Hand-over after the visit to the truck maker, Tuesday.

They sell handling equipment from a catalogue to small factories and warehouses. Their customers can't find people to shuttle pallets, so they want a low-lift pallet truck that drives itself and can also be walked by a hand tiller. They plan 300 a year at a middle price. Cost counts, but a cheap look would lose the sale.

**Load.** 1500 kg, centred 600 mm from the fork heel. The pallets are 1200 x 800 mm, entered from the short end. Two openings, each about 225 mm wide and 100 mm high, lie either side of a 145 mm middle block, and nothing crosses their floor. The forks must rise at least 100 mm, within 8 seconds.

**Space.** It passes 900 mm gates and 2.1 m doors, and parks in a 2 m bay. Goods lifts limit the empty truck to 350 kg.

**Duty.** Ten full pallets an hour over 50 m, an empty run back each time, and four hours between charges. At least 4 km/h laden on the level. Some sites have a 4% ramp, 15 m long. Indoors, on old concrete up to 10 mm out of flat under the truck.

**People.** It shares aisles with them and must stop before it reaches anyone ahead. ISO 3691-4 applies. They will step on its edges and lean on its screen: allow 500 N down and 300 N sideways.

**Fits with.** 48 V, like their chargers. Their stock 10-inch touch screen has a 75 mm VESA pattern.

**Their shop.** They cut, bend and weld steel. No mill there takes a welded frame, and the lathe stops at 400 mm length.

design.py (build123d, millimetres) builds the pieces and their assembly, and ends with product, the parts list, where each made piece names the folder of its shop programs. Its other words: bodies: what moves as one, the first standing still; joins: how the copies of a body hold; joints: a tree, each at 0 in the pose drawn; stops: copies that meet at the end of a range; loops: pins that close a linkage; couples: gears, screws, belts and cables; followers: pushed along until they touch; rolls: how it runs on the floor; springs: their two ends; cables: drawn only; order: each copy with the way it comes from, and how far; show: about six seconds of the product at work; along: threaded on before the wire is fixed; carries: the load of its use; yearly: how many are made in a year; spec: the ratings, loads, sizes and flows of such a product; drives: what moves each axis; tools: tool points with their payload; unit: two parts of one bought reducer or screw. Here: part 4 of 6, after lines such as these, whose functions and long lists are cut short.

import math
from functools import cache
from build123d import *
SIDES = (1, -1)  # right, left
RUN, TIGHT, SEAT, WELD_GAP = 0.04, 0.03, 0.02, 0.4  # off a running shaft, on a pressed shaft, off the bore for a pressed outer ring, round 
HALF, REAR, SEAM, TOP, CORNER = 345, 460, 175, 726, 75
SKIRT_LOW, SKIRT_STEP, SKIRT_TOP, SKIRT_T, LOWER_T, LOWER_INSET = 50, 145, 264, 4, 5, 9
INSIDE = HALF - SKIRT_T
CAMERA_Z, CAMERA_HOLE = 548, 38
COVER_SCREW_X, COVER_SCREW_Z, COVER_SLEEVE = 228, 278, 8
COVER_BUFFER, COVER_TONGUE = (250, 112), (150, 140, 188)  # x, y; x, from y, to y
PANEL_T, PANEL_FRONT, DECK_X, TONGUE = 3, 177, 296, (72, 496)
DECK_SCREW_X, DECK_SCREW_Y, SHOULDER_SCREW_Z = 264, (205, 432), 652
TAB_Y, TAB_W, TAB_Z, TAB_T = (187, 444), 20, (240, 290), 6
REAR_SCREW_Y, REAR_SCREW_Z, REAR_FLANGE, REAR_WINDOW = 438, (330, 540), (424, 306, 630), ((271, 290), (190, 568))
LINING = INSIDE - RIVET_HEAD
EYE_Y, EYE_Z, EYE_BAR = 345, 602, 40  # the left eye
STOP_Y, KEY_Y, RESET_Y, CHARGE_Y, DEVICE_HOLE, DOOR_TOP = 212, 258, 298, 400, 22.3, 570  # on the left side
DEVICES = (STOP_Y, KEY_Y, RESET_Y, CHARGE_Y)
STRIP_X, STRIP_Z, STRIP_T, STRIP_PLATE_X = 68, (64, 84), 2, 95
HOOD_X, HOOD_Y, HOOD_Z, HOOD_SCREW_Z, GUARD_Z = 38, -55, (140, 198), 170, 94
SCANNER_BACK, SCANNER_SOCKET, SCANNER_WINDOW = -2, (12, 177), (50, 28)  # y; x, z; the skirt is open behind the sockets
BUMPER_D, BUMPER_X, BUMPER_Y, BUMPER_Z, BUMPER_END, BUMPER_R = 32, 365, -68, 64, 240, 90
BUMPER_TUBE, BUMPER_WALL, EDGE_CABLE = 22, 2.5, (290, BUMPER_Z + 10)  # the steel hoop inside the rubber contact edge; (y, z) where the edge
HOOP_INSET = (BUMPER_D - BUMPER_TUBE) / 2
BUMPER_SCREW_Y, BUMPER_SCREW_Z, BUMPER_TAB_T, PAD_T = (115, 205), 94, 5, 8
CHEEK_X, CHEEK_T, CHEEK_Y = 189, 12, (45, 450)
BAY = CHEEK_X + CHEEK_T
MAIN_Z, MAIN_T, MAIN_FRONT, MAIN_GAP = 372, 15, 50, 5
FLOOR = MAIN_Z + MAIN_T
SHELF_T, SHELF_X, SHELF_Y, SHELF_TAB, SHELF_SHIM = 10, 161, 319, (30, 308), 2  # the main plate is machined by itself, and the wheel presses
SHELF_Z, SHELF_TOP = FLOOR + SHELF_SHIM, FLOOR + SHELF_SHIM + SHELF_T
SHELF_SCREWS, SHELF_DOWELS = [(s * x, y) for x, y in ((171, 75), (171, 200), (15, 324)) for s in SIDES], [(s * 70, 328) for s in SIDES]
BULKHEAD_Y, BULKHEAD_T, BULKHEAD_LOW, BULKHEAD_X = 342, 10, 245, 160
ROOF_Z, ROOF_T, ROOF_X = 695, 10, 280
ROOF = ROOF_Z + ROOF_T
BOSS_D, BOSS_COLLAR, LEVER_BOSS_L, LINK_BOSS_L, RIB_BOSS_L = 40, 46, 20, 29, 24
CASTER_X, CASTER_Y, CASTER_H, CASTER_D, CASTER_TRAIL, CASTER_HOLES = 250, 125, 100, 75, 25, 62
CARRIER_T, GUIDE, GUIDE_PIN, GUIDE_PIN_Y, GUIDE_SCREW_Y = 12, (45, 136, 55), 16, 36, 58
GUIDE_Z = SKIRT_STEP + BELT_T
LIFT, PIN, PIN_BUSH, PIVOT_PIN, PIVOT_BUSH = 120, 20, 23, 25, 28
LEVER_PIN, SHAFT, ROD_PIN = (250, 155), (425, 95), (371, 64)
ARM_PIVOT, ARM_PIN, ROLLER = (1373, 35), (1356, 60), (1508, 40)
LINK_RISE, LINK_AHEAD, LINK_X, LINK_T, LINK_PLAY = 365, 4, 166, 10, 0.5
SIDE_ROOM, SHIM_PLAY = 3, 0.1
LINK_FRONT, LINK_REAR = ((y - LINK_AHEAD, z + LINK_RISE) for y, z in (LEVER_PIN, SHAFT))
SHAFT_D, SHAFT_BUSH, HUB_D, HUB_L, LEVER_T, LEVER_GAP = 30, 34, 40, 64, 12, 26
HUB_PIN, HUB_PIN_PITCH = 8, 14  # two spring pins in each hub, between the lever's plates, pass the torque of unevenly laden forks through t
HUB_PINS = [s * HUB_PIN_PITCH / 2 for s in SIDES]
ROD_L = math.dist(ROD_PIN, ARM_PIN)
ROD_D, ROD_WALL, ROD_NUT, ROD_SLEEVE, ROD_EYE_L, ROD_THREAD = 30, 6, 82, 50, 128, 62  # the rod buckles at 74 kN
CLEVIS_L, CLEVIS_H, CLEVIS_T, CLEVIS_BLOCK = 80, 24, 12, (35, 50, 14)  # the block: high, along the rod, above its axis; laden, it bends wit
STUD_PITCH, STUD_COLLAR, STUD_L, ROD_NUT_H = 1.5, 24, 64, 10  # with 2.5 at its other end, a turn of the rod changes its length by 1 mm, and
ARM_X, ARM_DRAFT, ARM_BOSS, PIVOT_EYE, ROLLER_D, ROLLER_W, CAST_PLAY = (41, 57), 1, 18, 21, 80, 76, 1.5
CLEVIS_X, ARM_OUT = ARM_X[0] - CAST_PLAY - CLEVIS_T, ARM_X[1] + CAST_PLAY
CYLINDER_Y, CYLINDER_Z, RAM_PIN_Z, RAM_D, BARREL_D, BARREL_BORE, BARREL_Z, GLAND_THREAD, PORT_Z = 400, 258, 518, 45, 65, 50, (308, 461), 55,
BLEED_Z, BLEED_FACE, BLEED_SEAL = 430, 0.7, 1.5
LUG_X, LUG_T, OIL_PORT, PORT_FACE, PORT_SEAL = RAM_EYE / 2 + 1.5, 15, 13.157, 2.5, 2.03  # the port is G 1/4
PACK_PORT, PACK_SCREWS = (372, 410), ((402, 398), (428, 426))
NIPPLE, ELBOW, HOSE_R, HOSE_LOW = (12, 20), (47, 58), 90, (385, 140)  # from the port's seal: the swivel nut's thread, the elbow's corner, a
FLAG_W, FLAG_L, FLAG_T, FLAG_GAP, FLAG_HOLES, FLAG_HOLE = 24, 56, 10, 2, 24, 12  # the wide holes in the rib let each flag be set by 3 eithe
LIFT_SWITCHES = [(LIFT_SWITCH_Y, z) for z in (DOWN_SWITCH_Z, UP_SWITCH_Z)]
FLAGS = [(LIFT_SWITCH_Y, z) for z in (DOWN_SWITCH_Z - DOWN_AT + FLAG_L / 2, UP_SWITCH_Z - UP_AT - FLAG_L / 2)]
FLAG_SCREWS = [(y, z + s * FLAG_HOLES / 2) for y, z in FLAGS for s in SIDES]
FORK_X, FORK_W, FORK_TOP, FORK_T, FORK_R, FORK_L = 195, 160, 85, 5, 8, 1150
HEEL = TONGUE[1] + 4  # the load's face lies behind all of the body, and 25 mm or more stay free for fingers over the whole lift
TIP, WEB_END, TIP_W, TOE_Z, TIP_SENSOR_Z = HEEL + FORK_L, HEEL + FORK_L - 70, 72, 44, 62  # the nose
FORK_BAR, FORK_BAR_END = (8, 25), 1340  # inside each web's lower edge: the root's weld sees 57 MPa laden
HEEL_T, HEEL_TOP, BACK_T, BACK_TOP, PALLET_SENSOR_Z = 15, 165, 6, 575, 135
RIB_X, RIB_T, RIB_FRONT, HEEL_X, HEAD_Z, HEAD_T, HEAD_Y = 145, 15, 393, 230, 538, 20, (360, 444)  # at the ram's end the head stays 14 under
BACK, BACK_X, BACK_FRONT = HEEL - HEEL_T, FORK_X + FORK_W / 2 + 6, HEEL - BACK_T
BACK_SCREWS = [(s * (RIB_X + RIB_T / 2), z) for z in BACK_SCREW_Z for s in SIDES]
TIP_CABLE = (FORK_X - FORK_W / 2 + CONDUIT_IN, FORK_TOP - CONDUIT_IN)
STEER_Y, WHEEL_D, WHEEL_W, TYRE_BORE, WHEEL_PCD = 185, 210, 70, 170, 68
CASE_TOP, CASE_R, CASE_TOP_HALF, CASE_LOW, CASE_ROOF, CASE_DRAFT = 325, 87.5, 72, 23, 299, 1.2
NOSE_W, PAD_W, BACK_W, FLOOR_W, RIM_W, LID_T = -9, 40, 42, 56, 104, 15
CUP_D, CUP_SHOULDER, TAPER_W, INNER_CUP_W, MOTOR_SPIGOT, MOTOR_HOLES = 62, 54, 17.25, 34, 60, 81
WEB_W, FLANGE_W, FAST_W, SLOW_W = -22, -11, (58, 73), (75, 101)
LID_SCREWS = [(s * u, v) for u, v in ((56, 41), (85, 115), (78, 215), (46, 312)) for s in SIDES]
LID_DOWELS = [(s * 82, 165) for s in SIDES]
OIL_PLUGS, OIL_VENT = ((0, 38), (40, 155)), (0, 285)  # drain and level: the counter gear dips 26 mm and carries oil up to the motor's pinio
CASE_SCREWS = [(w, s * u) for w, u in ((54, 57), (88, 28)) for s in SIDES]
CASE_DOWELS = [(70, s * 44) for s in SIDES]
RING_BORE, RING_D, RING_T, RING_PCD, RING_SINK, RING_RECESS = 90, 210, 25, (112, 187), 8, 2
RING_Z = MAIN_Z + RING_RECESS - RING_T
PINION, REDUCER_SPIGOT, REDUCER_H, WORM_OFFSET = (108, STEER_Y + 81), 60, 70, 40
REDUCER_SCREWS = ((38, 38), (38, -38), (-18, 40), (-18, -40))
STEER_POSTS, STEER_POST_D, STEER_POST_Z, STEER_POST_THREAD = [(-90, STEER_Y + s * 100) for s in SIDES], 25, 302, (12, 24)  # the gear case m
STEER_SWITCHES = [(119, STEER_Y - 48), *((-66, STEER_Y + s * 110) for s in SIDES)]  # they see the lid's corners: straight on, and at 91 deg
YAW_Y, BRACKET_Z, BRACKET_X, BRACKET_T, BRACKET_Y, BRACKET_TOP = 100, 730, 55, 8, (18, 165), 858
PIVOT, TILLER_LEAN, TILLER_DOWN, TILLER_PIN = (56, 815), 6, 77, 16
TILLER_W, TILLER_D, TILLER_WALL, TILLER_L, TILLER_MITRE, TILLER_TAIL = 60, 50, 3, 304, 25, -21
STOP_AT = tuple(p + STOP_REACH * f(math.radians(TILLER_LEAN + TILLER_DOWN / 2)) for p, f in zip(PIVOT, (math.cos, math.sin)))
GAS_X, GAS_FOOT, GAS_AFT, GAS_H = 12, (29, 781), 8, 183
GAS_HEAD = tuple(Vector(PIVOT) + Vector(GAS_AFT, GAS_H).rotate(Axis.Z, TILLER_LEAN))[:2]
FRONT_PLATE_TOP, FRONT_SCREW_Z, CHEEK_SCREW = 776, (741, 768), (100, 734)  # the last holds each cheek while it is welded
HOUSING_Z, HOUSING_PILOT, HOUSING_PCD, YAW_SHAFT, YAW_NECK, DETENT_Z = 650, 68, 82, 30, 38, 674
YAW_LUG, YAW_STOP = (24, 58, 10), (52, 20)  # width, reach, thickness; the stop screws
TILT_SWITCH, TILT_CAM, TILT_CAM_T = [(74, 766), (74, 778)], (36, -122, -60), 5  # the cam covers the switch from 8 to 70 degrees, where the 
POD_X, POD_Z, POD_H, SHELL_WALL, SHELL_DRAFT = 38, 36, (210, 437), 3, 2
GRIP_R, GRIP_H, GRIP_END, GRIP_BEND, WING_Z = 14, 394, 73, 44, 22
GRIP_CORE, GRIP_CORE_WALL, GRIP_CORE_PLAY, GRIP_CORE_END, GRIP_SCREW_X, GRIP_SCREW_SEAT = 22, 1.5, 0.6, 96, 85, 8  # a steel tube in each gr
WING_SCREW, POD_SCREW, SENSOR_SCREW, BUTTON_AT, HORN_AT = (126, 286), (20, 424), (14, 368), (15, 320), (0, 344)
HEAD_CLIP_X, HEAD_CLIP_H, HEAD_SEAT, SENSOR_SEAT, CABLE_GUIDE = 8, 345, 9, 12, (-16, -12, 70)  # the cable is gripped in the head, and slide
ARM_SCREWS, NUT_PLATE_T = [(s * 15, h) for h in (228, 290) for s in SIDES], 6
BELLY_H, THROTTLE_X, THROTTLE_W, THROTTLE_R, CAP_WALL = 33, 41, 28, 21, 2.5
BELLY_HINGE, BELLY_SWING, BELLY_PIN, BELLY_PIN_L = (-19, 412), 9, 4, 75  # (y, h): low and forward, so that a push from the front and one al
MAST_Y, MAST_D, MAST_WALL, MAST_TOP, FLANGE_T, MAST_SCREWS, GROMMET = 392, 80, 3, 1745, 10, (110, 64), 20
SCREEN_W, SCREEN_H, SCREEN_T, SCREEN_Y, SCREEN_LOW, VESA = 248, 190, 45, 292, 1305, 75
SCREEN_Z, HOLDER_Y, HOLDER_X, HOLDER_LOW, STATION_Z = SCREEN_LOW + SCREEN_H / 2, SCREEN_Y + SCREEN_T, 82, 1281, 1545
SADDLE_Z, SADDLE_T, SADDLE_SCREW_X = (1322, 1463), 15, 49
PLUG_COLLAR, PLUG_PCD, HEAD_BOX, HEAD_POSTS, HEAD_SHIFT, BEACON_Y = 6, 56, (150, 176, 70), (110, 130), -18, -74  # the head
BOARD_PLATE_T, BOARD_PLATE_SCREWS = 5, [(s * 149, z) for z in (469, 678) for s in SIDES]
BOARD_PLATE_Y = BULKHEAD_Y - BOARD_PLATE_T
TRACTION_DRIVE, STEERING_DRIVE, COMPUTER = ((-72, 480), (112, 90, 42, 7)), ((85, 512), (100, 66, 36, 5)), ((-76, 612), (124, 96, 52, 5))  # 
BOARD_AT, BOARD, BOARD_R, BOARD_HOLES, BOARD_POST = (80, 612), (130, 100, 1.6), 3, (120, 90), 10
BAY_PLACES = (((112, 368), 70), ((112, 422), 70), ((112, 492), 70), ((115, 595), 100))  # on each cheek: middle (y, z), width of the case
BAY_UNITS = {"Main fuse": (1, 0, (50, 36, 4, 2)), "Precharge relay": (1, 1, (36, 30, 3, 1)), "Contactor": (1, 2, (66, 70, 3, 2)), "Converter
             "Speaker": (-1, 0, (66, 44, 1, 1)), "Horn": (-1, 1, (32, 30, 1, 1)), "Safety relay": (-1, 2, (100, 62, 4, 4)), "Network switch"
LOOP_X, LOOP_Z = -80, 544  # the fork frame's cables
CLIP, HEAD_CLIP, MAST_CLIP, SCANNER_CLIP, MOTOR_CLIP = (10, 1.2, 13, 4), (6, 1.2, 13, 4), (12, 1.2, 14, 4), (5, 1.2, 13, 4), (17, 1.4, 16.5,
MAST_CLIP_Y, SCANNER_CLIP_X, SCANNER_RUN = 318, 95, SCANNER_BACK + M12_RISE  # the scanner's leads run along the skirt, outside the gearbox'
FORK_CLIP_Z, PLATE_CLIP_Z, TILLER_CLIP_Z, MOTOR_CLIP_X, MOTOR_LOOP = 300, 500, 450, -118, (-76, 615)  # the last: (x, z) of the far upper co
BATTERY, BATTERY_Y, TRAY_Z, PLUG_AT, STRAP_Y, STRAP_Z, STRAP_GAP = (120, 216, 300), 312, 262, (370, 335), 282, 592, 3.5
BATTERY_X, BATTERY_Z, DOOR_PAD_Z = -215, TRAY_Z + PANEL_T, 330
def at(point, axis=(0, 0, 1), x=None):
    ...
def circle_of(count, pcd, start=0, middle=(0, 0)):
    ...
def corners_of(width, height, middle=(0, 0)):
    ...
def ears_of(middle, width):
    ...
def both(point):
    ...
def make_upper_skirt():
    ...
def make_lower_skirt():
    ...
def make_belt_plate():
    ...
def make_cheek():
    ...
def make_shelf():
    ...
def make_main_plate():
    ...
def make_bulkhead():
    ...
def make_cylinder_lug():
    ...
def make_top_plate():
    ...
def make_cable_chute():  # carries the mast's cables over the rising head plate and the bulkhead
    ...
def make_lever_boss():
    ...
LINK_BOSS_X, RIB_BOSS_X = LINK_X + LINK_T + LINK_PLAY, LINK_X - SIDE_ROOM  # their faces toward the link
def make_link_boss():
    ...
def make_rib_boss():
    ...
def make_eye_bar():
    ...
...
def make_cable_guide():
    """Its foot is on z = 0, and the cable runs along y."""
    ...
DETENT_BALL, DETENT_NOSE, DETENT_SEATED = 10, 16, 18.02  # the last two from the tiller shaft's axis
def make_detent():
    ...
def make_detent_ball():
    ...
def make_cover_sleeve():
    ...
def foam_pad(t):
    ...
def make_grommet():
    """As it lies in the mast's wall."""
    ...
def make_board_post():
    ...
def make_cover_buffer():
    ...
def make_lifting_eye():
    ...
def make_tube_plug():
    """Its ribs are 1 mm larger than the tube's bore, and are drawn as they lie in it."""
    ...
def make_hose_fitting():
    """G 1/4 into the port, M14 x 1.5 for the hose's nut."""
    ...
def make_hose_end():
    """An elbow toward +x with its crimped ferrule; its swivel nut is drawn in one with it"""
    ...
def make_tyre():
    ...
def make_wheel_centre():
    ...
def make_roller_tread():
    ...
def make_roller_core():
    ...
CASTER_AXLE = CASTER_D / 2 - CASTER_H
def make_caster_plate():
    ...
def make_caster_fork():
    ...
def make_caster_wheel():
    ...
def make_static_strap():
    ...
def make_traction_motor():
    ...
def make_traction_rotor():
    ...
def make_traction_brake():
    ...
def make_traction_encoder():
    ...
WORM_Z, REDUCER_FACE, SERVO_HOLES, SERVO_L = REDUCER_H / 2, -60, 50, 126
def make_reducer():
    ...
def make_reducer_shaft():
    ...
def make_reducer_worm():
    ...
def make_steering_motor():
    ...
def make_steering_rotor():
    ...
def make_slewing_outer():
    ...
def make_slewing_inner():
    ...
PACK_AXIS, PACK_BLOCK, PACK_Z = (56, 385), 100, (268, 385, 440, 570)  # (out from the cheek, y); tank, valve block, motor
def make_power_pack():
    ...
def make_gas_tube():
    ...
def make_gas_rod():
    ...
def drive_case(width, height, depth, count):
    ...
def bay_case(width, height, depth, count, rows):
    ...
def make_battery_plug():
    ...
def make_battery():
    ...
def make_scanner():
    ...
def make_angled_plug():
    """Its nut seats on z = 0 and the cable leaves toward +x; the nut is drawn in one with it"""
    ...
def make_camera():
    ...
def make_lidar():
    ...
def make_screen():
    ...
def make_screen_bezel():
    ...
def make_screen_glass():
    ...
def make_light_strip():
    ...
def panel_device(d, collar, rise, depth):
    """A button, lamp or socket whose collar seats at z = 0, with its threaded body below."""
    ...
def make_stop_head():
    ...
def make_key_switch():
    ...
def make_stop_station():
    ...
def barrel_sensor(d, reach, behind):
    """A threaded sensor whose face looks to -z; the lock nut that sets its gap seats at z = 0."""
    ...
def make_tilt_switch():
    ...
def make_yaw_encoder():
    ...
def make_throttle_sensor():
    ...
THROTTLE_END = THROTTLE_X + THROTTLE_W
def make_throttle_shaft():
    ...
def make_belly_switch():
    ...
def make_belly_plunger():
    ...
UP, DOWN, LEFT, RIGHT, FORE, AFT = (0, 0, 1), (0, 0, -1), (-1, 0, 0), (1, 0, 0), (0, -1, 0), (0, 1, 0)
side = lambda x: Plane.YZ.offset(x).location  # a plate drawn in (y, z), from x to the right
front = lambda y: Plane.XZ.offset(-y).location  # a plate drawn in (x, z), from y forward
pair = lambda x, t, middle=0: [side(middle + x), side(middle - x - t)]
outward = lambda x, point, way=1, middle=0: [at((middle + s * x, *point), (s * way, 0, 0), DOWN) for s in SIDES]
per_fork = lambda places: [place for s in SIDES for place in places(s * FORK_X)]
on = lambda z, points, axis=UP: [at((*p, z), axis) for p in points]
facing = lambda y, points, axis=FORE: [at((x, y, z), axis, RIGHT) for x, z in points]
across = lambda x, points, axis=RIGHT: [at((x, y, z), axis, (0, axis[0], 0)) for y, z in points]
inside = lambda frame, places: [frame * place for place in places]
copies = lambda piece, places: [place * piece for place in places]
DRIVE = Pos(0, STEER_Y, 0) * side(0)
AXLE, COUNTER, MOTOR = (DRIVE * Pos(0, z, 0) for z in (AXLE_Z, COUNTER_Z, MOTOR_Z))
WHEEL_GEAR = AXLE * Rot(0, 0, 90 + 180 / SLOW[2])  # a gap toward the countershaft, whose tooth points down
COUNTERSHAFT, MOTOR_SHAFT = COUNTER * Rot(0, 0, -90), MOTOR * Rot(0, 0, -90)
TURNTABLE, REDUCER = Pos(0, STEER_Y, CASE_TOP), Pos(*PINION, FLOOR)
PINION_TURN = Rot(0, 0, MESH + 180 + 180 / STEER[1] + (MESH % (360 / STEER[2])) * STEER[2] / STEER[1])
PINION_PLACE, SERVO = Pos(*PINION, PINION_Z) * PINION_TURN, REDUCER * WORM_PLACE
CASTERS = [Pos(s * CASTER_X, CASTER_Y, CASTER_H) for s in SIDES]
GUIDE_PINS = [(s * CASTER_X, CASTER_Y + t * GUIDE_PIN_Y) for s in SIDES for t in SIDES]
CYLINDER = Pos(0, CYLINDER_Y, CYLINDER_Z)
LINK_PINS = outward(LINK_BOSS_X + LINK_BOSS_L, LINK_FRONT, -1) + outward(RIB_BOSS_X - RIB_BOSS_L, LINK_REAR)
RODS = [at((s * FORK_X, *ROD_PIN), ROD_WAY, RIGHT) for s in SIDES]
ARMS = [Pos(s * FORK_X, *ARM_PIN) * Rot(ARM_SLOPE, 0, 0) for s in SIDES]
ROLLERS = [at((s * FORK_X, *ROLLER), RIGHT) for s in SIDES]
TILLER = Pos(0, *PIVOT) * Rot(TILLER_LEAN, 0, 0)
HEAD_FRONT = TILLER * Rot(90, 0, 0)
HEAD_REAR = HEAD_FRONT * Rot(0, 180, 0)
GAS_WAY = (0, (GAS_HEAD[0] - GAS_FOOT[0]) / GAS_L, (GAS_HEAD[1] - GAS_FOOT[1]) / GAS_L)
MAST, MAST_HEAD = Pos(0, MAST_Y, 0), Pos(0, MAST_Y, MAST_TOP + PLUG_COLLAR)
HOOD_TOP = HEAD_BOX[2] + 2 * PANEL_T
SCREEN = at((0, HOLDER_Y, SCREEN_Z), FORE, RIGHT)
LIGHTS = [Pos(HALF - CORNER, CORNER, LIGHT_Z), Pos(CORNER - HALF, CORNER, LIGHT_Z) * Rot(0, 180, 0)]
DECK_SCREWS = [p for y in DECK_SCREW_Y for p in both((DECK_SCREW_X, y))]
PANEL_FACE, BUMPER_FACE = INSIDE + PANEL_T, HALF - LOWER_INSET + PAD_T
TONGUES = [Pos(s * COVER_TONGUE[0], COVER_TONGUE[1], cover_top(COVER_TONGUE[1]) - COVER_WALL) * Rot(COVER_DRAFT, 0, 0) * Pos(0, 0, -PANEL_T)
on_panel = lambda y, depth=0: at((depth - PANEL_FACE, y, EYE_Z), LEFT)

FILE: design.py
BAYS = {name: (across(s * BAY, [BAY_PLACES[k][0]], (s, 0, 0))[0], (BAY_PLACES[k][1], *size)) for name, (s, k, size) in BAY_UNITS.items()}
ON_PLATE = {name: (facing(BOARD_PLATE_Y, [middle])[0], size) for name, (middle, size) in (("Traction drive", TRACTION_DRIVE), ("Steering drive", STEERING_DRIVE), ("Computer", COMPUTER))}
in_bay = lambda name: BAYS[name][0] * bay_case(*BAYS[name][1])
on_plate = lambda name: ON_PLATE[name][0] * drive_case(*ON_PLATE[name][1])
BOARD_Y = BOARD_PLATE_Y - BOARD_POST
PANEL_SCREWS = [(y, SHOULDER_SCREW_Z) for y in DECK_SCREW_Y] + [(REAR_SCREW_Y, z) for z in REAR_SCREW_Z]
CLIPS = [at((LOOP_X, BACK_FRONT, FORK_CLIP_Z), FORE, RIGHT), at((LOOP_X, BULKHEAD_Y, PLATE_CLIP_Z), AFT, RIGHT), at((0, MAIN_FRONT, TILLER_CLIP_Z), AFT, RIGHT)]
MOTOR_CLIP_PLACE = at((MOTOR_CLIP_X, STEER_Y, FLOOR), UP, FORE)
MAST_CLIP_PLACE, SCANNER_CLIPS = Pos(0, MAST_CLIP_Y, ROOF_Z), [at((s * SCANNER_CLIP_X, SCANNER_RUN, GUIDE_Z), UP, AFT) for s in SIDES]
SCANNER_PLUGS = [at((s * SCANNER_SOCKET[0], SCANNER_BACK, SCANNER_SOCKET[1]), AFT, (s, 0, 0)) for s in SIDES]
LIFT_SWITCH_L, SIDE_SHIM = BAY - RIB_X - RIB_T - FLAG_T - FLAG_GAP, SIDE_ROOM - 2 * SHIM_PLAY
on_clip = lambda clip, above=0: Pos(clip[2], 0, 2 * clip[1] + above)
CLIP_SEATS = [place * on_clip(clip) for clip, places in ((CLIP, CLIPS), (MAST_CLIP, [MAST_CLIP_PLACE]), (SCANNER_CLIP, SCANNER_CLIPS)) for place in places]
HEAD_CLIP_PLACE = HEAD_REAR * at((HEAD_CLIP_X, HEAD_CLIP_H, HEAD_SEAT), DOWN, RIGHT)
BLEED = at((0, CYLINDER_Y + BARREL_D / 2 - BLEED_FACE, BLEED_Z), AFT)
PORTS = [at((PORT_FACE - BARREL_D / 2, CYLINDER_Y, PORT_Z), LEFT, (0, HOSE_LOW[0] - CYLINDER_Y, HOSE_LOW[1] - PORT_Z)), at((BAY, *PACK_PORT), LEFT, DOWN)]
FITTINGS = [port * Pos(0, 0, PORT_SEAL) for port in PORTS]

if __name__ == "__main__":
    assembly = Compound(children=[
        Pos(0, 0, SKIRT_STEP) * make_belt_plate(),  # Belt plate-1
        Pos() * make_upper_skirt(),  # Upper skirt-1
        Pos() * make_lower_skirt(),  # Lower skirt-1
        *copies(make_cheek(), pair(CHEEK_X, CHEEK_T)),  # Cheek
        *copies(make_lever_boss(), outward(FORK_X - LEVER_BOSS_L / 2, LEVER_PIN)),  # Lever boss
        *copies(make_link_boss(), outward(LINK_BOSS_X, LINK_FRONT)),  # Link boss
        *copies(make_eye_bar(), outward(BAY, (EYE_Y, EYE_Z))),  # Eye bar
        Pos(0, 0, SHELF_Z) * make_shelf(),  # Shelf-1
        *copies(dowel(8, 24), on(SHELF_TOP, SHELF_DOWELS, DOWN)),  # Shelf dowel
        Pos(0, 0, MAIN_Z) * make_main_plate(),  # Main plate-1
        *copies(ring(10.1, 22, SHELF_SHIM), on(FLOOR, SHELF_SCREWS)),  # Shelf shim
        *copies(cap_screw(10, 30), on(MAIN_Z, SHELF_SCREWS, DOWN)),  # Shelf screw
        *copies(make_steering_post(), on(STEER_POST_Z, STEER_POSTS)),  # Steering post
        *copies(cap_screw(12, 35), on(FLOOR, STEER_POSTS)),  # Post screw
        front(BULKHEAD_Y + BULKHEAD_T) * make_bulkhead(),  # Bulkhead-1
        *copies(make_cylinder_lug(), pair(LUG_X, LUG_T)),  # Cylinder lug
        Pos(0, 0, ROOF_Z) * make_top_plate(),  # Top plate-1
        Pos(0, 0, ROOF_Z) * make_cable_chute(),  # Cable chute-1
        *copies(make_cover_tab(), facing(SKIRT_T + TAB_T, both((COVER_SCREW_X, 0))) + [p for s in SIDES for p in across(s * (INSIDE - TAB_T), [(y, 0) for y in TAB_Y], (s, 0, 0))]),  # Cover tab
        at((-INSIDE, BATTERY_Y, TRAY_Z), RIGHT, AFT) * make_battery_tray(),  # Battery tray-1
        Pos() * make_scanner_hood(),  # Scanner hood-1
        Pos(0, 0, GUARD_Z) * make_scanner_guard(),  # Scanner guard-1

        DRIVE * make_gear_case(),  # Gear case-1
        DRIVE * Pos(0, 0, RIM_W) * make_gear_lid(),  # Gear lid-1
        *copies(make_cone_outer_ring(), [AXLE * at((0, 0, TAPER_W), DOWN), AXLE * Pos(0, 0, INNER_CUP_W)]),  # Taper cup
        *copies(make_cone_inner_ring(), [AXLE * at((0, 0, TAPER_W), DOWN), AXLE * Pos(0, 0, INNER_CUP_W)]),  # Taper cone
        AXLE * Pos(0, 0, NOSE_W) * make_shaft_seal(),  # Shaft seal-1
        WHEEL_GEAR * make_wheel_shaft(),  # Wheel shaft-1
        AXLE * make_cone_spacer(),  # Cone spacer-1
        WHEEL_GEAR * make_wheel_centre(),  # Wheel centre-1
        AXLE * make_tyre(),  # Tyre-1
        *copies(hex_bolt(10, 25), inside(WHEEL_GEAR, on(-WHEEL_W / 2, circle_of(5, WHEEL_PCD), DOWN))),  # Wheel bolt
        AXLE * make_gear_spacer(),  # Gear spacer-1
        WHEEL_GEAR * make_wheel_gear(),  # Wheel gear-1
        WHEEL_GEAR * parallel_key(30, *SLOW_KEY, 7),  # Wheel key-1
        AXLE * Pos(0, 0, SLOW_W[1]) * ring(11, 38, 5),  # End washer-1
        AXLE * Pos(0, 0, SLOW_W[1] + 5) * hex_bolt(10, 25),  # End bolt-1
        COUNTERSHAFT * make_countershaft(),  # Countershaft-1
        COUNTERSHAFT * make_counter_gear(),  # Counter gear-1
        COUNTERSHAFT * parallel_key(20, *FAST_KEY, 6),  # Counter key-1
        *copies(inner_ring(15, 35, 11), [COUNTER * Pos(0, 0, w) for w in (FLOOR_W - 10, RIM_W)]),  # Counter bearing inner
        *copies(outer_ring(15, 35, 11), [COUNTER * Pos(0, 0, w) for w in (FLOOR_W - 10, RIM_W)]),  # Counter bearing outer
        MOTOR * make_traction_motor(),  # Traction motor-1
        MOTOR_SHAFT * make_traction_rotor(),  # Traction rotor-1
        MOTOR * make_traction_brake(),  # Traction brake-1
        MOTOR * make_traction_encoder(),  # Traction encoder-1
        MOTOR_SHAFT * make_motor_pinion(),  # Motor pinion-1
        MOTOR_SHAFT * Pos(0, 0, MOTOR_PINION_END) * ring(4.3, 18, MOTOR_WASHER),  # Motor pinion washer-1
        MOTOR_SHAFT * Pos(0, 0, MOTOR_PINION_END + MOTOR_WASHER) * cap_screw(4, 14),  # Motor pinion screw-1
        *copies(cap_screw(6, 18), inside(MOTOR, on(PAD_W - 10, corners_of(MOTOR_HOLES, MOTOR_HOLES), DOWN))),  # Motor screw
        *copies(dowel(6, 24), inside(DRIVE, on(RIM_W - 11, LID_DOWELS))),  # Lid dowel
        *copies(button_screw(6, 25), inside(DRIVE, on(RIM_W + LID_T, LID_SCREWS))),  # Lid screw
        *copies(oil_plug(3), inside(DRIVE, on(RIM_W + LID_T, OIL_PLUGS))),  # Oil plug
        DRIVE * Pos(*OIL_VENT, RIM_W + LID_T) * oil_plug(10),  # Breather-1
        TURNTABLE * make_ring_gear(),  # Ring gear-1
        TURNTABLE * Pos(0, 0, RING_GEAR_T + 4) * make_cable_grip(),  # Cable grip-1
        *copies(dowel(8, 24), inside(TURNTABLE, on(-11, CASE_DOWELS))),  # Case dowel
        *copies(cap_screw(10, 25), inside(TURNTABLE, on(RING_GEAR_FACE - 11, CASE_SCREWS))),  # Case screw
        Pos(0, STEER_Y, RING_Z) * make_slewing_outer(),  # Slewing ring outer-1
        Pos(0, STEER_Y, RING_Z) * make_slewing_inner(),  # Slewing ring inner-1
        *copies(cap_screw(8, 25), on(RING_Z + RING_SINK, circle_of(12, RING_PCD[1], 15, (0, STEER_Y)), DOWN)),  # Outer ring screw
        *copies(cap_screw(8, 30), on(RING_Z + RING_T - RING_SINK, circle_of(12, RING_PCD[0], 15, (0, STEER_Y)))),  # Inner ring screw
        REDUCER * make_reducer(),  # Reducer-1
        REDUCER * PINION_TURN * make_reducer_shaft(),  # Reducer shaft-1
        SERVO * make_reducer_worm(),  # Reducer worm-1
        PINION_PLACE * make_steering_pinion(),  # Steering pinion-1
        PINION_PLACE * at((0, 0, PINION_WELL[1]), DOWN) * ring(6.4, 25, PINION_WASHER),  # Pinion washer-1
        PINION_PLACE * at((0, 0, PINION_WELL[1] - PINION_WASHER), DOWN) * button_screw(6, 16),  # Pinion screw-1
        SERVO * make_steering_motor(),  # Steering motor-1
        SERVO * make_steering_rotor(),  # Steering rotor-1
        *copies(cap_screw(5, 16), inside(SERVO, on(8, corners_of(SERVO_HOLES, SERVO_HOLES)))),  # Servo screw
        *copies(cap_screw(6, 80), inside(REDUCER, on(REDUCER_H, REDUCER_SCREWS))),  # Reducer screw
        *copies(barrel_sensor(12, FLOOR - CASE_TOP - 1.5, 10), on(FLOOR, STEER_SWITCHES)),  # Steering switch

        *copies(make_caster_carrier(), CASTERS),  # Caster carrier
        *copies(make_caster_plate(), CASTERS),  # Caster plate
        *copies(make_caster_fork(), CASTERS),  # Caster fork
        *copies(make_caster_wheel(), [c * at((0, CASTER_TRAIL, CASTER_AXLE), RIGHT) for c in CASTERS]),  # Caster wheel
        *copies(button_screw(8, 16), [p for c in CASTERS for p in inside(c, on(-5, corners_of(CASTER_HOLES, CASTER_HOLES), DOWN))]),  # Caster screw
        *copies(make_guide_pin(), on(CASTER_H + CARRIER_T, GUIDE_PINS)),  # Guide pin
        *copies(make_caster_guide(), on(GUIDE_Z, both((CASTER_X, CASTER_Y)))),  # Caster guide
        *copies(ring(16, 18, 15, 0.4), on(GUIDE_Z, GUIDE_PINS) + on(GUIDE_Z + GUIDE[2] - 15, GUIDE_PINS)),  # Guide bush
        *copies(cap_screw(8, 65), on(GUIDE_Z + GUIDE[2], [(s * CASTER_X, CASTER_Y + t * GUIDE_SCREW_Y) for s in SIDES for t in SIDES])),  # Guide screw
        *copies(make_caster_spring(), on(CASTER_H + CARRIER_T, both((CASTER_X, CASTER_Y)))),  # Caster spring
        *copies(ring(8.4, 24, 2), on(GUIDE_Z + GUIDE[2], GUIDE_PINS)),  # Guide washer
        *copies(cap_screw(8, 16), on(GUIDE_Z + GUIDE[2] + 2, GUIDE_PINS)),  # Guide pin screw

        front(HEEL) * make_heel_plate(),  # Heel plate-1
        front(HEEL) * make_back_plate(),  # Back plate-1
        *copies(countersunk_screw(6, 20), facing(HEEL, BACK_SCREWS, AFT)),  # Back screw
        *copies(make_fork(), [Pos(s * FORK_X, 0, 0) for s in SIDES]),  # Fork
        *copies(make_fork_bar(), per_fork(lambda x: [Pos(x + s * (FORK_W / 2 - FORK_T - FORK_BAR[0] / 2), 0, 0) for s in SIDES])),  # Fork bar
        *copies(make_toe(), [Pos(s * FORK_X, 0, TOE_Z) for s in SIDES]),  # Toe
        *copies(make_conduit(), facing(HEEL, both(TIP_CABLE), AFT)),  # Conduit
        *copies(make_pivot_boss(), per_fork(lambda x: outward(ARM_OUT, ARM_PIVOT, middle=x))),  # Pivot boss
        *copies(make_rib(), pair(RIB_X, RIB_T)),  # Rib
        *copies(make_rib_boss(), outward(RIB_BOSS_X, LINK_REAR, -1)),  # Rib boss
        *copies(make_lift_flag(), across(-RIB_X - RIB_T, FLAGS, LEFT)),  # Lift flag
        *copies(ring(6.6, 22, 2), across(-RIB_X, FLAG_SCREWS)),  # Flag washer
        *copies(cap_screw(6, 25), across(2 - RIB_X, FLAG_SCREWS)),  # Flag screw
        *copies(make_heel_cheek(), pair(HEEL_X, RIB_T)),  # Heel cheek
        Pos(0, 0, HEAD_Z) * make_head_plate(),  # Head plate-1
        *copies(make_head_lug(), pair(LUG_X, LUG_T)),  # Head lug
        *copies(ring(SHAFT_D + RUN, SHAFT_BUSH, RIB_T, 0.5), outward(RIB_X, SHAFT) + outward(HEEL_X, SHAFT)),  # Shaft bush
        *copies(make_lever_plate(), per_fork(lambda x: pair(LEVER_GAP / 2, LEVER_T, x))),  # Lever plate
        *copies(make_lever_hub(), outward(FORK_X, SHAFT)),  # Lever hub
        *copies(ring(30.1, 42, SIDE_SHIM), per_fork(lambda x: outward(HUB_L / 2 + SHIM_PLAY, SHAFT, middle=x))),  # Hub shim
        *copies(ring(20.1, 36, SIDE_SHIM), per_fork(lambda x: outward(LEVER_BOSS_L / 2 + SHIM_PLAY, LEVER_PIN, middle=x))),  # Lever shim
        at((0, *SHAFT), RIGHT, DOWN) * make_cross_shaft(),  # Cross shaft-1
        *copies(spring_pin(HUB_PIN, HUB_D), on(SHAFT[1] - HUB_D / 2, per_fork(lambda x: [(x + u, SHAFT[0]) for u in HUB_PINS]))),  # Hub pin
        *copies(ring(PIN, PIN_BUSH, 20, 0.5), outward(FORK_X - 10, LEVER_PIN) + outward(FORK_X - 10, ROD_PIN)),  # Lever bush
        *copies(make_lever_pin(), outward(FORK_X + LEVER_GRIP / 2, LEVER_PIN, -1) + outward(FORK_X + LEVER_GRIP / 2, ROD_PIN, -1)),  # Lever pin
        *copies(circlip(19, 1.2), [p for pin in (LEVER_PIN, ROD_PIN) for p in outward(FORK_X - LEVER_GRIP / 2 - 0.25, pin, -1)]),  # Lever clip
        *copies(make_upper_link(), pair(LINK_X, LINK_T)),  # Upper link
        *copies(ring(PIN, PIN_BUSH, LINK_T, 0.5), outward(LINK_X, LINK_FRONT) + outward(LINK_X, LINK_REAR)),  # Link bush
        *copies(make_link_pin(), LINK_PINS),  # Link pin
        *copies(circlip(19, 1.2), [p * Pos(0, 0, LINK_GRIP + 0.25) for p in LINK_PINS]),  # Link clip
        *copies(make_rod_eye(), RODS),  # Rod eye
        *copies(nut(20, 30, ROD_NUT_H), [r * at((0, 0, ROD_NUT + ROD_NUT_H), DOWN) for r in RODS]),  # Rod nut
        *copies(make_rod_sleeve(), [r * Pos(0, 0, ROD_NUT + ROD_NUT_H) for r in RODS]),  # Rod sleeve
        *copies(make_push_rod(), [r * Pos(0, 0, TUBE_START) for r in RODS]),  # Push rod
        *copies(make_rod_stud(), [r * Pos(0, 0, TUBE_START + TUBE_L) for r in RODS]),  # Rod stud
        *copies(make_clevis_nut(), [r * at((0, 0, CLEVIS_START), DOWN) for r in RODS]),  # Clevis nut
        *copies(make_clevis_block(), [r * Pos(0, 0, CLEVIS_START) for r in RODS]),  # Clevis block
        *copies(make_clevis_cheek(), [r * at((x, 0, ROD_L), RIGHT, UP) for r in RODS for x in (CLEVIS_X, -CLEVIS_X - CLEVIS_T)]),  # Clevis cheek
        *copies(make_wheel_arm(), ARMS),  # Wheel arm
        *copies(ring(PIN, PIN_BUSH, 15, 0.5), per_fork(lambda x: outward(ARM_X[0] + 0.5, ARM_PIN, middle=x))),  # Arm bush
        *copies(ring(PIVOT_PIN, PIVOT_BUSH, 15, 0.5), per_fork(lambda x: outward(ARM_X[0] + 0.5, ARM_PIVOT, middle=x))),  # Pivot bush
        *copies(make_clevis_pin(), outward(FORK_X, ARM_PIN)),  # Clevis pin
        *copies(circlip(19, 1.2), per_fork(lambda x: [p * Rot(0, 0, s * 90) for s, p in zip(SIDES, outward(ARM_OUT + 0.05, ARM_PIN, middle=x))])),  # Clevis clip
        *copies(ring(20.1, 28, CAST_PLAY - 0.3), per_fork(lambda x: outward(ARM_X[1] + 0.15, ARM_PIN, middle=x))),  # Clevis shim
        *copies(ring(25.1, PIVOT_NECK, CAST_PLAY - 0.3), per_fork(lambda x: outward(ARM_X[1] + 0.15, ARM_PIVOT, middle=x))),  # Pivot shim
        *copies(make_arm_pin(), outward(FORK_X, ARM_PIVOT)),  # Arm pin
        *copies(spring_pin(5, PIVOT_NECK), on(ARM_PIVOT[1] - PIVOT_NECK / 2, both((FORK_X + ARM_PIN_LOCK, ARM_PIVOT[0])))),  # Arm pin lock
        *copies(make_roller_axle(), [a * at((0, ARM_L, 0), RIGHT, UP) for a in ARMS]),  # Roller axle
        *copies(spring_pin(5, 36), [a * Pos(AXLE_LOCK, ARM_L, -ARM_BOSS) for a in ARMS]),  # Axle lock
        *copies(make_roller_core(), ROLLERS),  # Roller core
        *copies(make_roller_tread(), ROLLERS),  # Roller tread
        *copies(inner_ring(20, 47, 14), per_fork(lambda x: outward(ROLLER_W / 2 - 14, ROLLER, middle=x))),  # Roller bearing inner
        *copies(outer_ring(20, 47, 14), per_fork(lambda x: outward(ROLLER_W / 2 - 14, ROLLER, middle=x))),  # Roller bearing outer
        *copies(ring(20.1, 28, 3), per_fork(lambda x: outward(ROLLER_W / 2, ROLLER, middle=x))),  # Roller shim
        *copies(barrel_sensor(18, FORK_T, 38), facing(TIP - FORK_T, both((FORK_X, TIP_SENSOR_Z)))),  # Tip sensor
        at((0, BACK, PALLET_SENSOR_Z), FORE) * barrel_sensor(18, HEEL_T - 1, 17),  # Pallet sensor-1

        CYLINDER * Rot(0, 0, 180) * make_cylinder_base(),  # Cylinder base-1
        CYLINDER * make_cylinder_tube(),  # Cylinder tube-1
        BLEED * ring(6.2, 10, BLEED_SEAL),  # Bleed seal-1
        BLEED * Pos(0, 0, BLEED_SEAL) * cap_screw(6, 8),  # Bleed screw-1
        CYLINDER * Pos(0, 0, BARREL_HIGH) * make_gland(),  # Gland-1
        CYLINDER * Pos(0, 0, BARREL_HIGH - 1.75) * make_o_ring(),  # Gland O-ring-1
        CYLINDER * at((0, 0, BARREL_HIGH + SEAL_Z + 8), DOWN) * make_rod_seal(),  # Ram seal-1
        CYLINDER * Pos(0, 0, BARREL_HIGH + WIPER_Z) * ring(RAM_D - 1.2, RAM_D + 8, 4, 0.4),  # Ram wiper-1
        CYLINDER * make_ram(),  # Ram-1
        *copies(ring(PIN, PIN_BUSH, 15, 0.5), [p for z in (CYLINDER_Z, RAM_PIN_Z) for p in outward(LUG_X, (CYLINDER_Y, z))]),  # Lug bush
        *copies(make_cylinder_pin(), across(CYLINDER_GRIP / 2, [(CYLINDER_Y, CYLINDER_Z), (CYLINDER_Y, RAM_PIN_Z)], LEFT)),  # Cylinder pin
        *copies(circlip(19, 1.2), across(-CYLINDER_GRIP / 2 - 0.25, [(CYLINDER_Y, CYLINDER_Z), (CYLINDER_Y, RAM_PIN_Z)], LEFT)),  # Cylinder clip
        *copies(ring(13.74, 20.57, PORT_SEAL), PORTS),  # Port seal
        *copies(make_hose_fitting(), FITTINGS),  # Hose fitting
        *copies(make_hose_end(), FITTINGS),  # Hose end
        Pos(BAY, 0, 0) * make_power_pack(),  # Power pack-1
        *copies(cap_screw(8, 110), across(BAY + PACK_BLOCK, PACK_SCREWS)),  # Pack screw
        *copies(barrel_sensor(12, LIFT_SWITCH_L, 31), across(-BAY, LIFT_SWITCHES, LEFT)),  # Lift switch

        front(BULKHEAD_Y) * make_electronics_plate(),  # Electronics plate-1
        *copies(cap_screw(6, 14), facing(BOARD_PLATE_Y, BOARD_PLATE_SCREWS)),  # Plate screw
        on_plate("Traction drive"),  # Traction drive-1
        on_plate("Steering drive"),  # Steering drive-1
        on_plate("Computer"),  # Computer-1
        *copies(cap_screw(4, 8), facing(BOARD_PLATE_Y - 4, UNIT_SCREWS)),  # Unit screw
        *copies(make_board_post(), facing(BOARD_PLATE_Y, corners_of(*BOARD_HOLES, BOARD_AT))),  # Board post
        facing(BOARD_Y, [BOARD_AT])[0] * make_io_board(),  # IO board-1
        *copies(cap_screw(3, 6), facing(BOARD_Y - BOARD[2], corners_of(*BOARD_HOLES, BOARD_AT))),  # Board screw
        in_bay("Main fuse"),  # Main fuse-1
        in_bay("Precharge relay"),  # Precharge relay-1
        in_bay("Contactor"),  # Contactor-1
        in_bay("Converter"),  # Converter-1
        in_bay("Speaker"),  # Speaker-1
        in_bay("Horn"),  # Horn-1
        in_bay("Safety relay"),  # Safety relay-1
        in_bay("Network switch"),  # Network switch-1
        *copies(cap_screw(5, 12), [p for s in SIDES for middle, width in BAY_PLACES for p in across(s * (BAY + 4), ears_of(middle, width), (s, 0, 0))]),  # Bay screw
        across(-BAY, [PLUG_AT], LEFT)[0] * make_battery_plug(),  # Battery plug-1
        *copies(button_screw(5, 12), across(-BAY - 4, ears_of(PLUG_AT, 60), LEFT)),  # Plug screw
        Pos(BATTERY_X, BATTERY_Y, BATTERY_Z) * make_battery(),  # Battery-1

        Pos(0, STRAP_Y, 0) * make_battery_strap(),  # Battery strap-1
        Pos(BATTERY_X - BATTERY[0] / 2, STRAP_Y, BATTERY_Z + BATTERY[2] + STRAP_GAP) * foam_pad(5),  # Strap pad-1
        *copies(cap_screw(6, 14), across(-BAY - PANEL_T, [(STRAP_Y + s * 11, STRAP_Z) for s in SIDES], LEFT)),  # Strap screw
        front(MAIN_FRONT) * make_camera_bracket(),  # Camera bracket-1
        at((0, MAIN_FRONT - SKIRT_T, CAMERA_Z), FORE, RIGHT) * make_camera(),  # Camera-1
        *copies(cap_screw(4, 10), facing(MAIN_FRONT, both((19, CAMERA_Z)), AFT)),  # Camera screw
        *copies(cap_screw(6, 14), facing(MAIN_FRONT - SKIRT_T, both((18, MAIN_Z + MAIN_T / 2)))),  # Camera bracket screw
        Pos() * make_scanner(),  # Scanner-1
        at((0, HOOD_Y, HOOD_SCREW_Z), FORE) * button_screw(8, 12),  # Scanner screw-1
        *copies(make_angled_plug(), SCANNER_PLUGS),  # Scanner plug
        *copies(make_light_lens(), LIGHTS),  # Light lens
        *copies(make_light_strip(), LIGHTS),  # Light strip
        at((LOWER_INSET - HALF, *EDGE_CABLE), LEFT) * flat_grommet(LOWER_T),  # Skirt grommet-1
        at((LOOP_X, BOARD_PLATE_Y, LOOP_Z), FORE) * flat_grommet(BOARD_PLATE_T),  # Plate grommet-1
        *copies(p_clip(*CLIP), CLIPS),  # Cable clip
        MAST_CLIP_PLACE * p_clip(*MAST_CLIP),  # Mast clip-1
        *copies(p_clip(*SCANNER_CLIP), SCANNER_CLIPS),  # Scanner clip
        *copies(ring(4.3, 12, 1.6), CLIP_SEATS),  # Clip washer
        *copies(cap_screw(4, 8), [seat * Pos(0, 0, 1.6) for seat in CLIP_SEATS]),  # Clip screw
        MOTOR_CLIP_PLACE * p_clip(*MOTOR_CLIP),  # Motor clip-1
        MOTOR_CLIP_PLACE * on_clip(MOTOR_CLIP) * ring(5.3, 10, 1),  # Motor clip washer-1
        MOTOR_CLIP_PLACE * on_clip(MOTOR_CLIP, 1) * cap_screw(5, 12),  # Motor clip screw-1

        Pos(0, YAW_Y, 0) * make_yaw_housing(),  # Yaw housing-1
        *copies(countersunk_screw(6, 20), on(ROOF, circle_of(4, HOUSING_PCD, 45, (0, YAW_Y)))),  # Housing screw
        *copies(cap_screw(10, 12), on(ROOF, both((YAW_STOP[0], YAW_Y + YAW_STOP[1])))),  # Yaw stop
        *copies(inner_ring(30, 55, 13), [Pos(0, YAW_Y, z) for z in (ROOF - 13, HOUSING_Z)]),  # Yaw bearing inner
        *copies(outer_ring(30, 55, 13), [Pos(0, YAW_Y, z) for z in (ROOF - 13, HOUSING_Z)]),  # Yaw bearing outer
        Pos(0, YAW_Y, 0) * make_yaw_shaft(),  # Yaw shaft-1
        Pos(0, YAW_Y, ROOF + 2) * make_yaw_lug(),  # Yaw lug-1
        at((0, YAW_Y - DETENT_NOSE, DETENT_Z), AFT) * make_detent(),  # Detent-1
        Pos(0, YAW_Y - DETENT_SEATED, DETENT_Z) * make_detent_ball(),  # Detent ball-1
        Pos(0, YAW_Y, HOUSING_Z - 1.55) * circlip(28.6, 1.5),  # Yaw clip-1
        Pos(0, YAW_Y, HOUSING_Z) * make_yaw_encoder(),  # Yaw encoder-1
        Pos(0, YAW_Y, HOUSING_Z - 24) * ring(YAW_SHAFT, 40, 19.5),  # Yaw encoder hub-1
        *copies(cap_screw(4, 30), on(HOUSING_Z - 22, both((32.5, YAW_Y)), DOWN)),  # Encoder screw
        Pos(0, 0, BRACKET_Z) * make_bracket_base(),  # Bracket base-1
        *copies(make_bracket_cheek(), pair(BRACKET_IN, BRACKET_T)),  # Bracket cheek
        *copies(button_screw(4, 16), outward(BRACKET_X, CHEEK_SCREW)),  # Cheek screw
        at((0, *STOP_AT), RIGHT) * make_stop_bar(),  # Stop bar-1
        front(BRACKET_Y[0]) * make_bracket_front(),  # Bracket front-1
        *copies(button_screw(4, 10), facing(BRACKET_Y[0] - PANEL_T, FRONT_SCREWS)),  # Front screw
        side(-BRACKET_IN) * make_tilt_switch(),  # Tilt switch-1
        *copies(cap_screw(3, 16), across(10 - BRACKET_IN, TILT_SWITCH)),  # Tilt screw
        TILLER * make_tiller_arm(),  # Tiller arm-1
        *copies(make_grip_core(), [HEAD_FRONT, HEAD_REAR]),  # Grip core
        TILLER * at((TILLER_WALL - TILLER_W / 2, *CABLE_GUIDE[1:]), RIGHT, AFT) * make_cable_guide(),  # Cable guide-1
        TILLER * at((-TILLER_W / 2, *CABLE_GUIDE[1:]), LEFT) * cap_screw(5, 8),  # Cable guide screw-1
        at((0, *PIVOT), RIGHT) * make_tiller_boss(),  # Tiller boss-1
        *copies(ring(16, 18, 20, 0.4), outward(BRACKET_IN - 20.5, PIVOT)),  # Tiller bush
        Pos(0, *PIVOT) * side(-TILLER_W / 2 - TILT_CAM_T) * make_tilt_cam(),  # Tilt cam-1
        TILLER * front(TILLER_D / 2 - TILLER_WALL) * make_nut_plate(),  # Nut plate-1
        at((BRACKET_X, *PIVOT), LEFT) * make_tiller_pin(),  # Tiller pin-1
        at((GAS_X, *GAS_HEAD), GAS_WAY, RIGHT) * make_gas_tube(),  # Gas spring-1
        at((GAS_X, *GAS_FOOT), GAS_WAY, RIGHT) * make_gas_rod(),  # Gas spring rod-1
        at((-BRACKET_X, *GAS_FOOT), RIGHT) * dowel(8, 2 * BRACKET_X),  # Gas pin-1
        *copies(set_screw(4, 6), facing(GAS_FOOT[0] - 10, both((BRACKET_X - BRACKET_T / 2, GAS_FOOT[1])))),  # Gas pin screw
        at((GAS_X + 4.5, *GAS_FOOT), RIGHT) * ring(8.2, 11, 30),  # Short foot spacer-1
        at((GAS_X - 4.5, *GAS_FOOT), LEFT) * ring(8.2, 11, 54),  # Long foot spacer-1
        at((-TILLER_W / 2 - 0.5, *GAS_HEAD), RIGHT) * ring(6.1, 8, TILLER_W + 1),  # Gas sleeve-1
        at((TILLER_W / 2 + 0.5, *GAS_HEAD), RIGHT) * button_screw(6, 70),  # Gas bolt-1
        at((-TILLER_W / 2 - 0.5, *GAS_HEAD), LEFT) * lock_nut(6, 10, 5.2),  # Gas nut-1
        at((GAS_X + 4.5, *GAS_HEAD), RIGHT) * ring(8.2, 11, 10),  # Short head spacer-1
        at((GAS_X - 4.5, *GAS_HEAD), LEFT) * ring(8.2, 11, 34),  # Long head spacer-1
        HEAD_FRONT * make_front_shell(),  # Front shell-1
        HEAD_REAR * make_rear_shell(),  # Rear shell-1
        *copies(button_screw(6, 20), inside(HEAD_REAR, on(POD_Z, ARM_SCREWS))),  # Arm screw
        *copies(tapping_screw(4.2, 38), inside(HEAD_FRONT, on(WING_Z, both(WING_SCREW)))),  # Wing screw
        *copies(tapping_screw(4.2, 50), inside(HEAD_FRONT, on(POD_Z, both(POD_SCREW)))),  # Pod screw
        *copies(tapping_screw(2.9, 16), inside(HEAD_REAR, on(GRIP_SCREW_SEAT, GRIP_SCREWS))),  # Grip screw
        HEAD_CLIP_PLACE * p_clip(*HEAD_CLIP),  # Head clip-1
        HEAD_CLIP_PLACE * on_clip(HEAD_CLIP) * ring(4.3, 12, 1.6),  # Head clip washer-1
        HEAD_CLIP_PLACE * on_clip(HEAD_CLIP, 1.6) * tapping_screw(4.2, 16),  # Head clip screw-1
        HEAD_REAR * make_throttle_sensor(),  # Throttle sensor-1
        TILLER * at((0, 0, GRIP_H), RIGHT, UP) * make_throttle_shaft(),  # Throttle shaft-1
        *copies(make_throttle_wheel(), [TILLER * at((s * THROTTLE_X, 0, GRIP_H), (s, 0, 0), UP) for s in SIDES]),  # Throttle wheel
        *copies(make_throttle_clip(), [TILLER * at((s * (THROTTLE_END + 0.12), 0, GRIP_H), (s, 0, 0), UP) for s in SIDES]),  # Throttle clip
        *copies(tapping_screw(2.9, 16), inside(HEAD_REAR, on(9, both(SENSOR_SCREW), DOWN))),  # Sensor screw
        TILLER * Pos(0, 0, POD_H[1]) * make_belly_switch(),  # Belly switch-1
        TILLER * Pos(0, 0, POD_H[1]) * make_belly_plunger(),  # Belly plunger-1
        TILLER * BELLY_REST * make_belly_cap(),  # Belly cap-1
        TILLER * at((-BELLY_PIN_L / 2, *BELLY_HINGE), RIGHT) * spring_pin(BELLY_PIN, BELLY_PIN_L),  # Belly pin-1
        *copies(panel_device(16, 19, 3, 24), inside(HEAD_REAR, on(POD_Z, both(BUTTON_AT)))),  # Lift button
        HEAD_REAR * Pos(*HORN_AT, POD_Z) * panel_device(16, 19, 3, 24),  # Horn button-1
        *copies(nut(16, 19, 3), inside(HEAD_REAR, on(POD_Z - SHELL_WALL, [*both(BUTTON_AT), HORN_AT], DOWN))),  # Button nut

        MAST * make_mast(),  # Mast-1
        MAST * Pos(0, 0, ROOF) * make_mast_flange(),  # Mast flange-1
        MAST * Pos(0, 0, MAST_TOP) * make_mast_plug(),  # Mast plug-1
        *copies(make_grommet(), [MAST * Pos(0, 0, z) for z in (SCREEN_Z, STATION_Z)]),  # Mast grommet
        *copies(button_screw(10, 20), on(ROOF + FLANGE_T, corners_of(*MAST_SCREWS, (0, MAST_Y)))),  # Mast screw
        Pos() * make_screen_holder(),  # Screen holder-1
        *copies(make_saddle(), [MAST * Pos(0, 0, z) for z in SADDLE_Z]),  # Saddle
        *copies(make_saddle_cap(), [MAST * Pos(0, 0, z) for z in SADDLE_Z]),  # Saddle cap
        *copies(cap_screw(6, 40), facing(MAST_Y + 26, [p for z in SADDLE_Z for p in both((SADDLE_SCREW_X, z + SADDLE_T / 2))], AFT)),  # Saddle screw
        SCREEN * make_screen(),  # Screen-1
        SCREEN * make_screen_bezel(),  # Screen bezel-1
        SCREEN * make_screen_glass(),  # Screen glass-1
        *copies(button_screw(4, 10), facing(HOLDER_Y + PANEL_T, corners_of(VESA, VESA, (0, SCREEN_Z)), AFT)),  # Screen screw
        at((0, HOLDER_Y, STATION_Z), FORE, RIGHT) * make_stop_station(),  # Stop station-1
        at((0, HOLDER_Y - 50, STATION_Z), FORE) * make_stop_head(),  # Stop station head-1
        *copies(cap_screw(4, 14), facing(HOLDER_Y - 4, ears_of((0, STATION_Z), 68))),  # Station screw
        *copies(lock_nut(4, 7, 3.2), facing(HOLDER_Y + PANEL_T, ears_of((0, STATION_Z), 68), AFT)),  # Station nut
        MAST_HEAD * make_head_tray(),  # Head tray-1
        *copies(cap_screw(6, 18), inside(MAST_HEAD, on(PANEL_T, circle_of(4, PLUG_PCD, 45)))),  # Tray screw
        *copies(standoff(HEAD_BOX[2], 0), inside(MAST_HEAD, on(PANEL_T, corners_of(*HEAD_POSTS, (0, HEAD_SHIFT))))),  # Head post
        MAST_HEAD * make_head_hood(),  # Head hood-1
        *copies(button_screw(5, 12), inside(MAST_HEAD, on(0, corners_of(*HEAD_POSTS, (0, HEAD_SHIFT)), DOWN) + on(HOOD_TOP, corners_of(*HEAD_POSTS, (0, HEAD_SHIFT))))),  # Head screw
        MAST_HEAD * Pos(0, HEAD_SHIFT, HOOD_TOP) * make_lidar(),  # Lidar-1
        *copies(cap_screw(4, 10), inside(MAST_HEAD, on(HOOD_TOP - PANEL_T, corners_of(44, 44, (0, HEAD_SHIFT)), DOWN))),  # Lidar screw
        MAST_HEAD * Pos(*ANTENNA_AT, HOOD_TOP) * panel_device(12, 28, 24, 18),  # Antenna-1
        MAST_HEAD * at((*ANTENNA_AT, HOOD_TOP - PANEL_T), DOWN) * nut(12, 17, 4),  # Antenna nut-1
        MAST_HEAD * at((0, BEACON_Y, 0), DOWN) * panel_device(22, 50, 42, 24),  # Beacon-1
        MAST_HEAD * Pos(0, BEACON_Y, PANEL_T) * nut(22, 27, 6),  # Beacon nut-1

        *copies(standoff(TOP - 2 * PANEL_T - ROOF), on(ROOF, DECK_SCREWS)),  # Deck post
        *copies(make_cover_buffer(), on(ROOF, both(COVER_BUFFER))),  # Cover buffer
        *copies(make_shoulder(), [Pos(0, (PANEL_FRONT + REAR) / 2, 0) * Rot(0, 0, turn) for turn in (0, 180)]),  # Shoulder
        Pos(0, 0, TOP - PANEL_T) * make_deck(),  # Deck-1
        *copies(button_screw(5, 16), on(TOP, DECK_SCREWS)),  # Deck screw
        Pos() * make_rear_panel(),  # Rear panel-1
        Pos(0, 0, TOP - PANEL_T) * make_deck_tongue(),  # Deck tongue-1
        *copies(make_rivet_nut(), [p for hole in PANEL_SCREWS for p in outward(LINING, hole)]),  # Rivet nut
        side(INSIDE) * make_right_panel(),  # Right panel-1
        side(-PANEL_FACE) * make_left_panel(),  # Left panel-1
        side(-PANEL_FACE) * make_battery_door(),  # Battery door-1
        at((-INSIDE, BATTERY_Y, DOOR_PAD_Z), LEFT, AFT) * foam_pad(8),  # Door pad-1
        *copies(button_screw(6, 10), [p for y in TAB_Y for p in outward(PANEL_FACE, (y, COVER_SCREW_Z))]),  # Tab screw
        *copies(button_screw(5, 16), [p for hole in PANEL_SCREWS for p in outward(PANEL_FACE, hole)]),  # Panel screw
        *copies(ring(13.5, 50, 3), outward(PANEL_FACE, (EYE_Y, EYE_Z))),  # Eye washer
        *copies(make_lifting_eye(), outward(PANEL_FACE + 3, (EYE_Y, EYE_Z))),  # Lifting eye
        on_panel(STOP_Y) * panel_device(22, 29.5, 11, 47),  # Stop button-1
        on_panel(STOP_Y, -11) * make_stop_head(),  # Stop button head-1
        on_panel(KEY_Y) * make_key_switch(),  # Key switch-1
        on_panel(RESET_Y) * panel_device(22, 29.5, 11, 47),  # Reset button-1
        on_panel(CHARGE_Y) * panel_device(22, 34, 12, 36),  # Charging socket-1
        *copies(nut(22, 27, 6), [on_panel(y, PANEL_T + 6) for y in DEVICES]),  # Panel nut
        Pos() * make_cover(),  # Cover-1
        *copies(make_cover_sleeve(), facing(SKIRT_T, both((COVER_SCREW_X, COVER_SCREW_Z)))),  # Cover sleeve
        *copies(button_screw(6, 10), facing(COVER_FRONT - 0.9, both((COVER_SCREW_X, COVER_SCREW_Z)))),  # Cover screw
        *copies(make_cover_tongue(), TONGUES),  # Cover tongue
        Pos(0, 0, BUMPER_Z) * make_bumper(),  # Bumper-1
        Pos(0, 0, BUMPER_Z) * make_bumper_edge(),  # Bumper edge-1
        *copies(make_bumper_tab(), pair(BUMPER_FACE, BUMPER_TAB_T)),  # Bumper tab
        *copies(make_bumper_pad(), pair(BUMPER_FACE - PAD_T, PAD_T)),  # Bumper pad
        *copies(make_tube_plug(), facing(BUMPER_END, both((BUMPER_X - HOOP_INSET, BUMPER_Z)), AFT)),  # Bumper plug
        *copies(button_screw(8, 16), [p for y in BUMPER_SCREW_Y for p in outward(BUMPER_FACE + BUMPER_TAB_T, (y, BUMPER_SCREW_Z))]),  # Bumper screw
        *copies(make_static_strap(), [Pos(s * STRIP_X, 0, 0) for s in SIDES]),  # Static strap
        front(LOWER_INSET - STRIP_T) * make_strap_plate(),  # Strap plate-1
        *copies(button_screw(5, 10), facing(LOWER_INSET - STRIP_T - PANEL_T, [p for z in STRIP_Z for p in both((STRIP_X, z))])),  # Static strap screw
    ])


# ---------------------------------------------------------------- product
BLACK, GREY_BLACK = "#17181b paint", "#282a30 plastic"
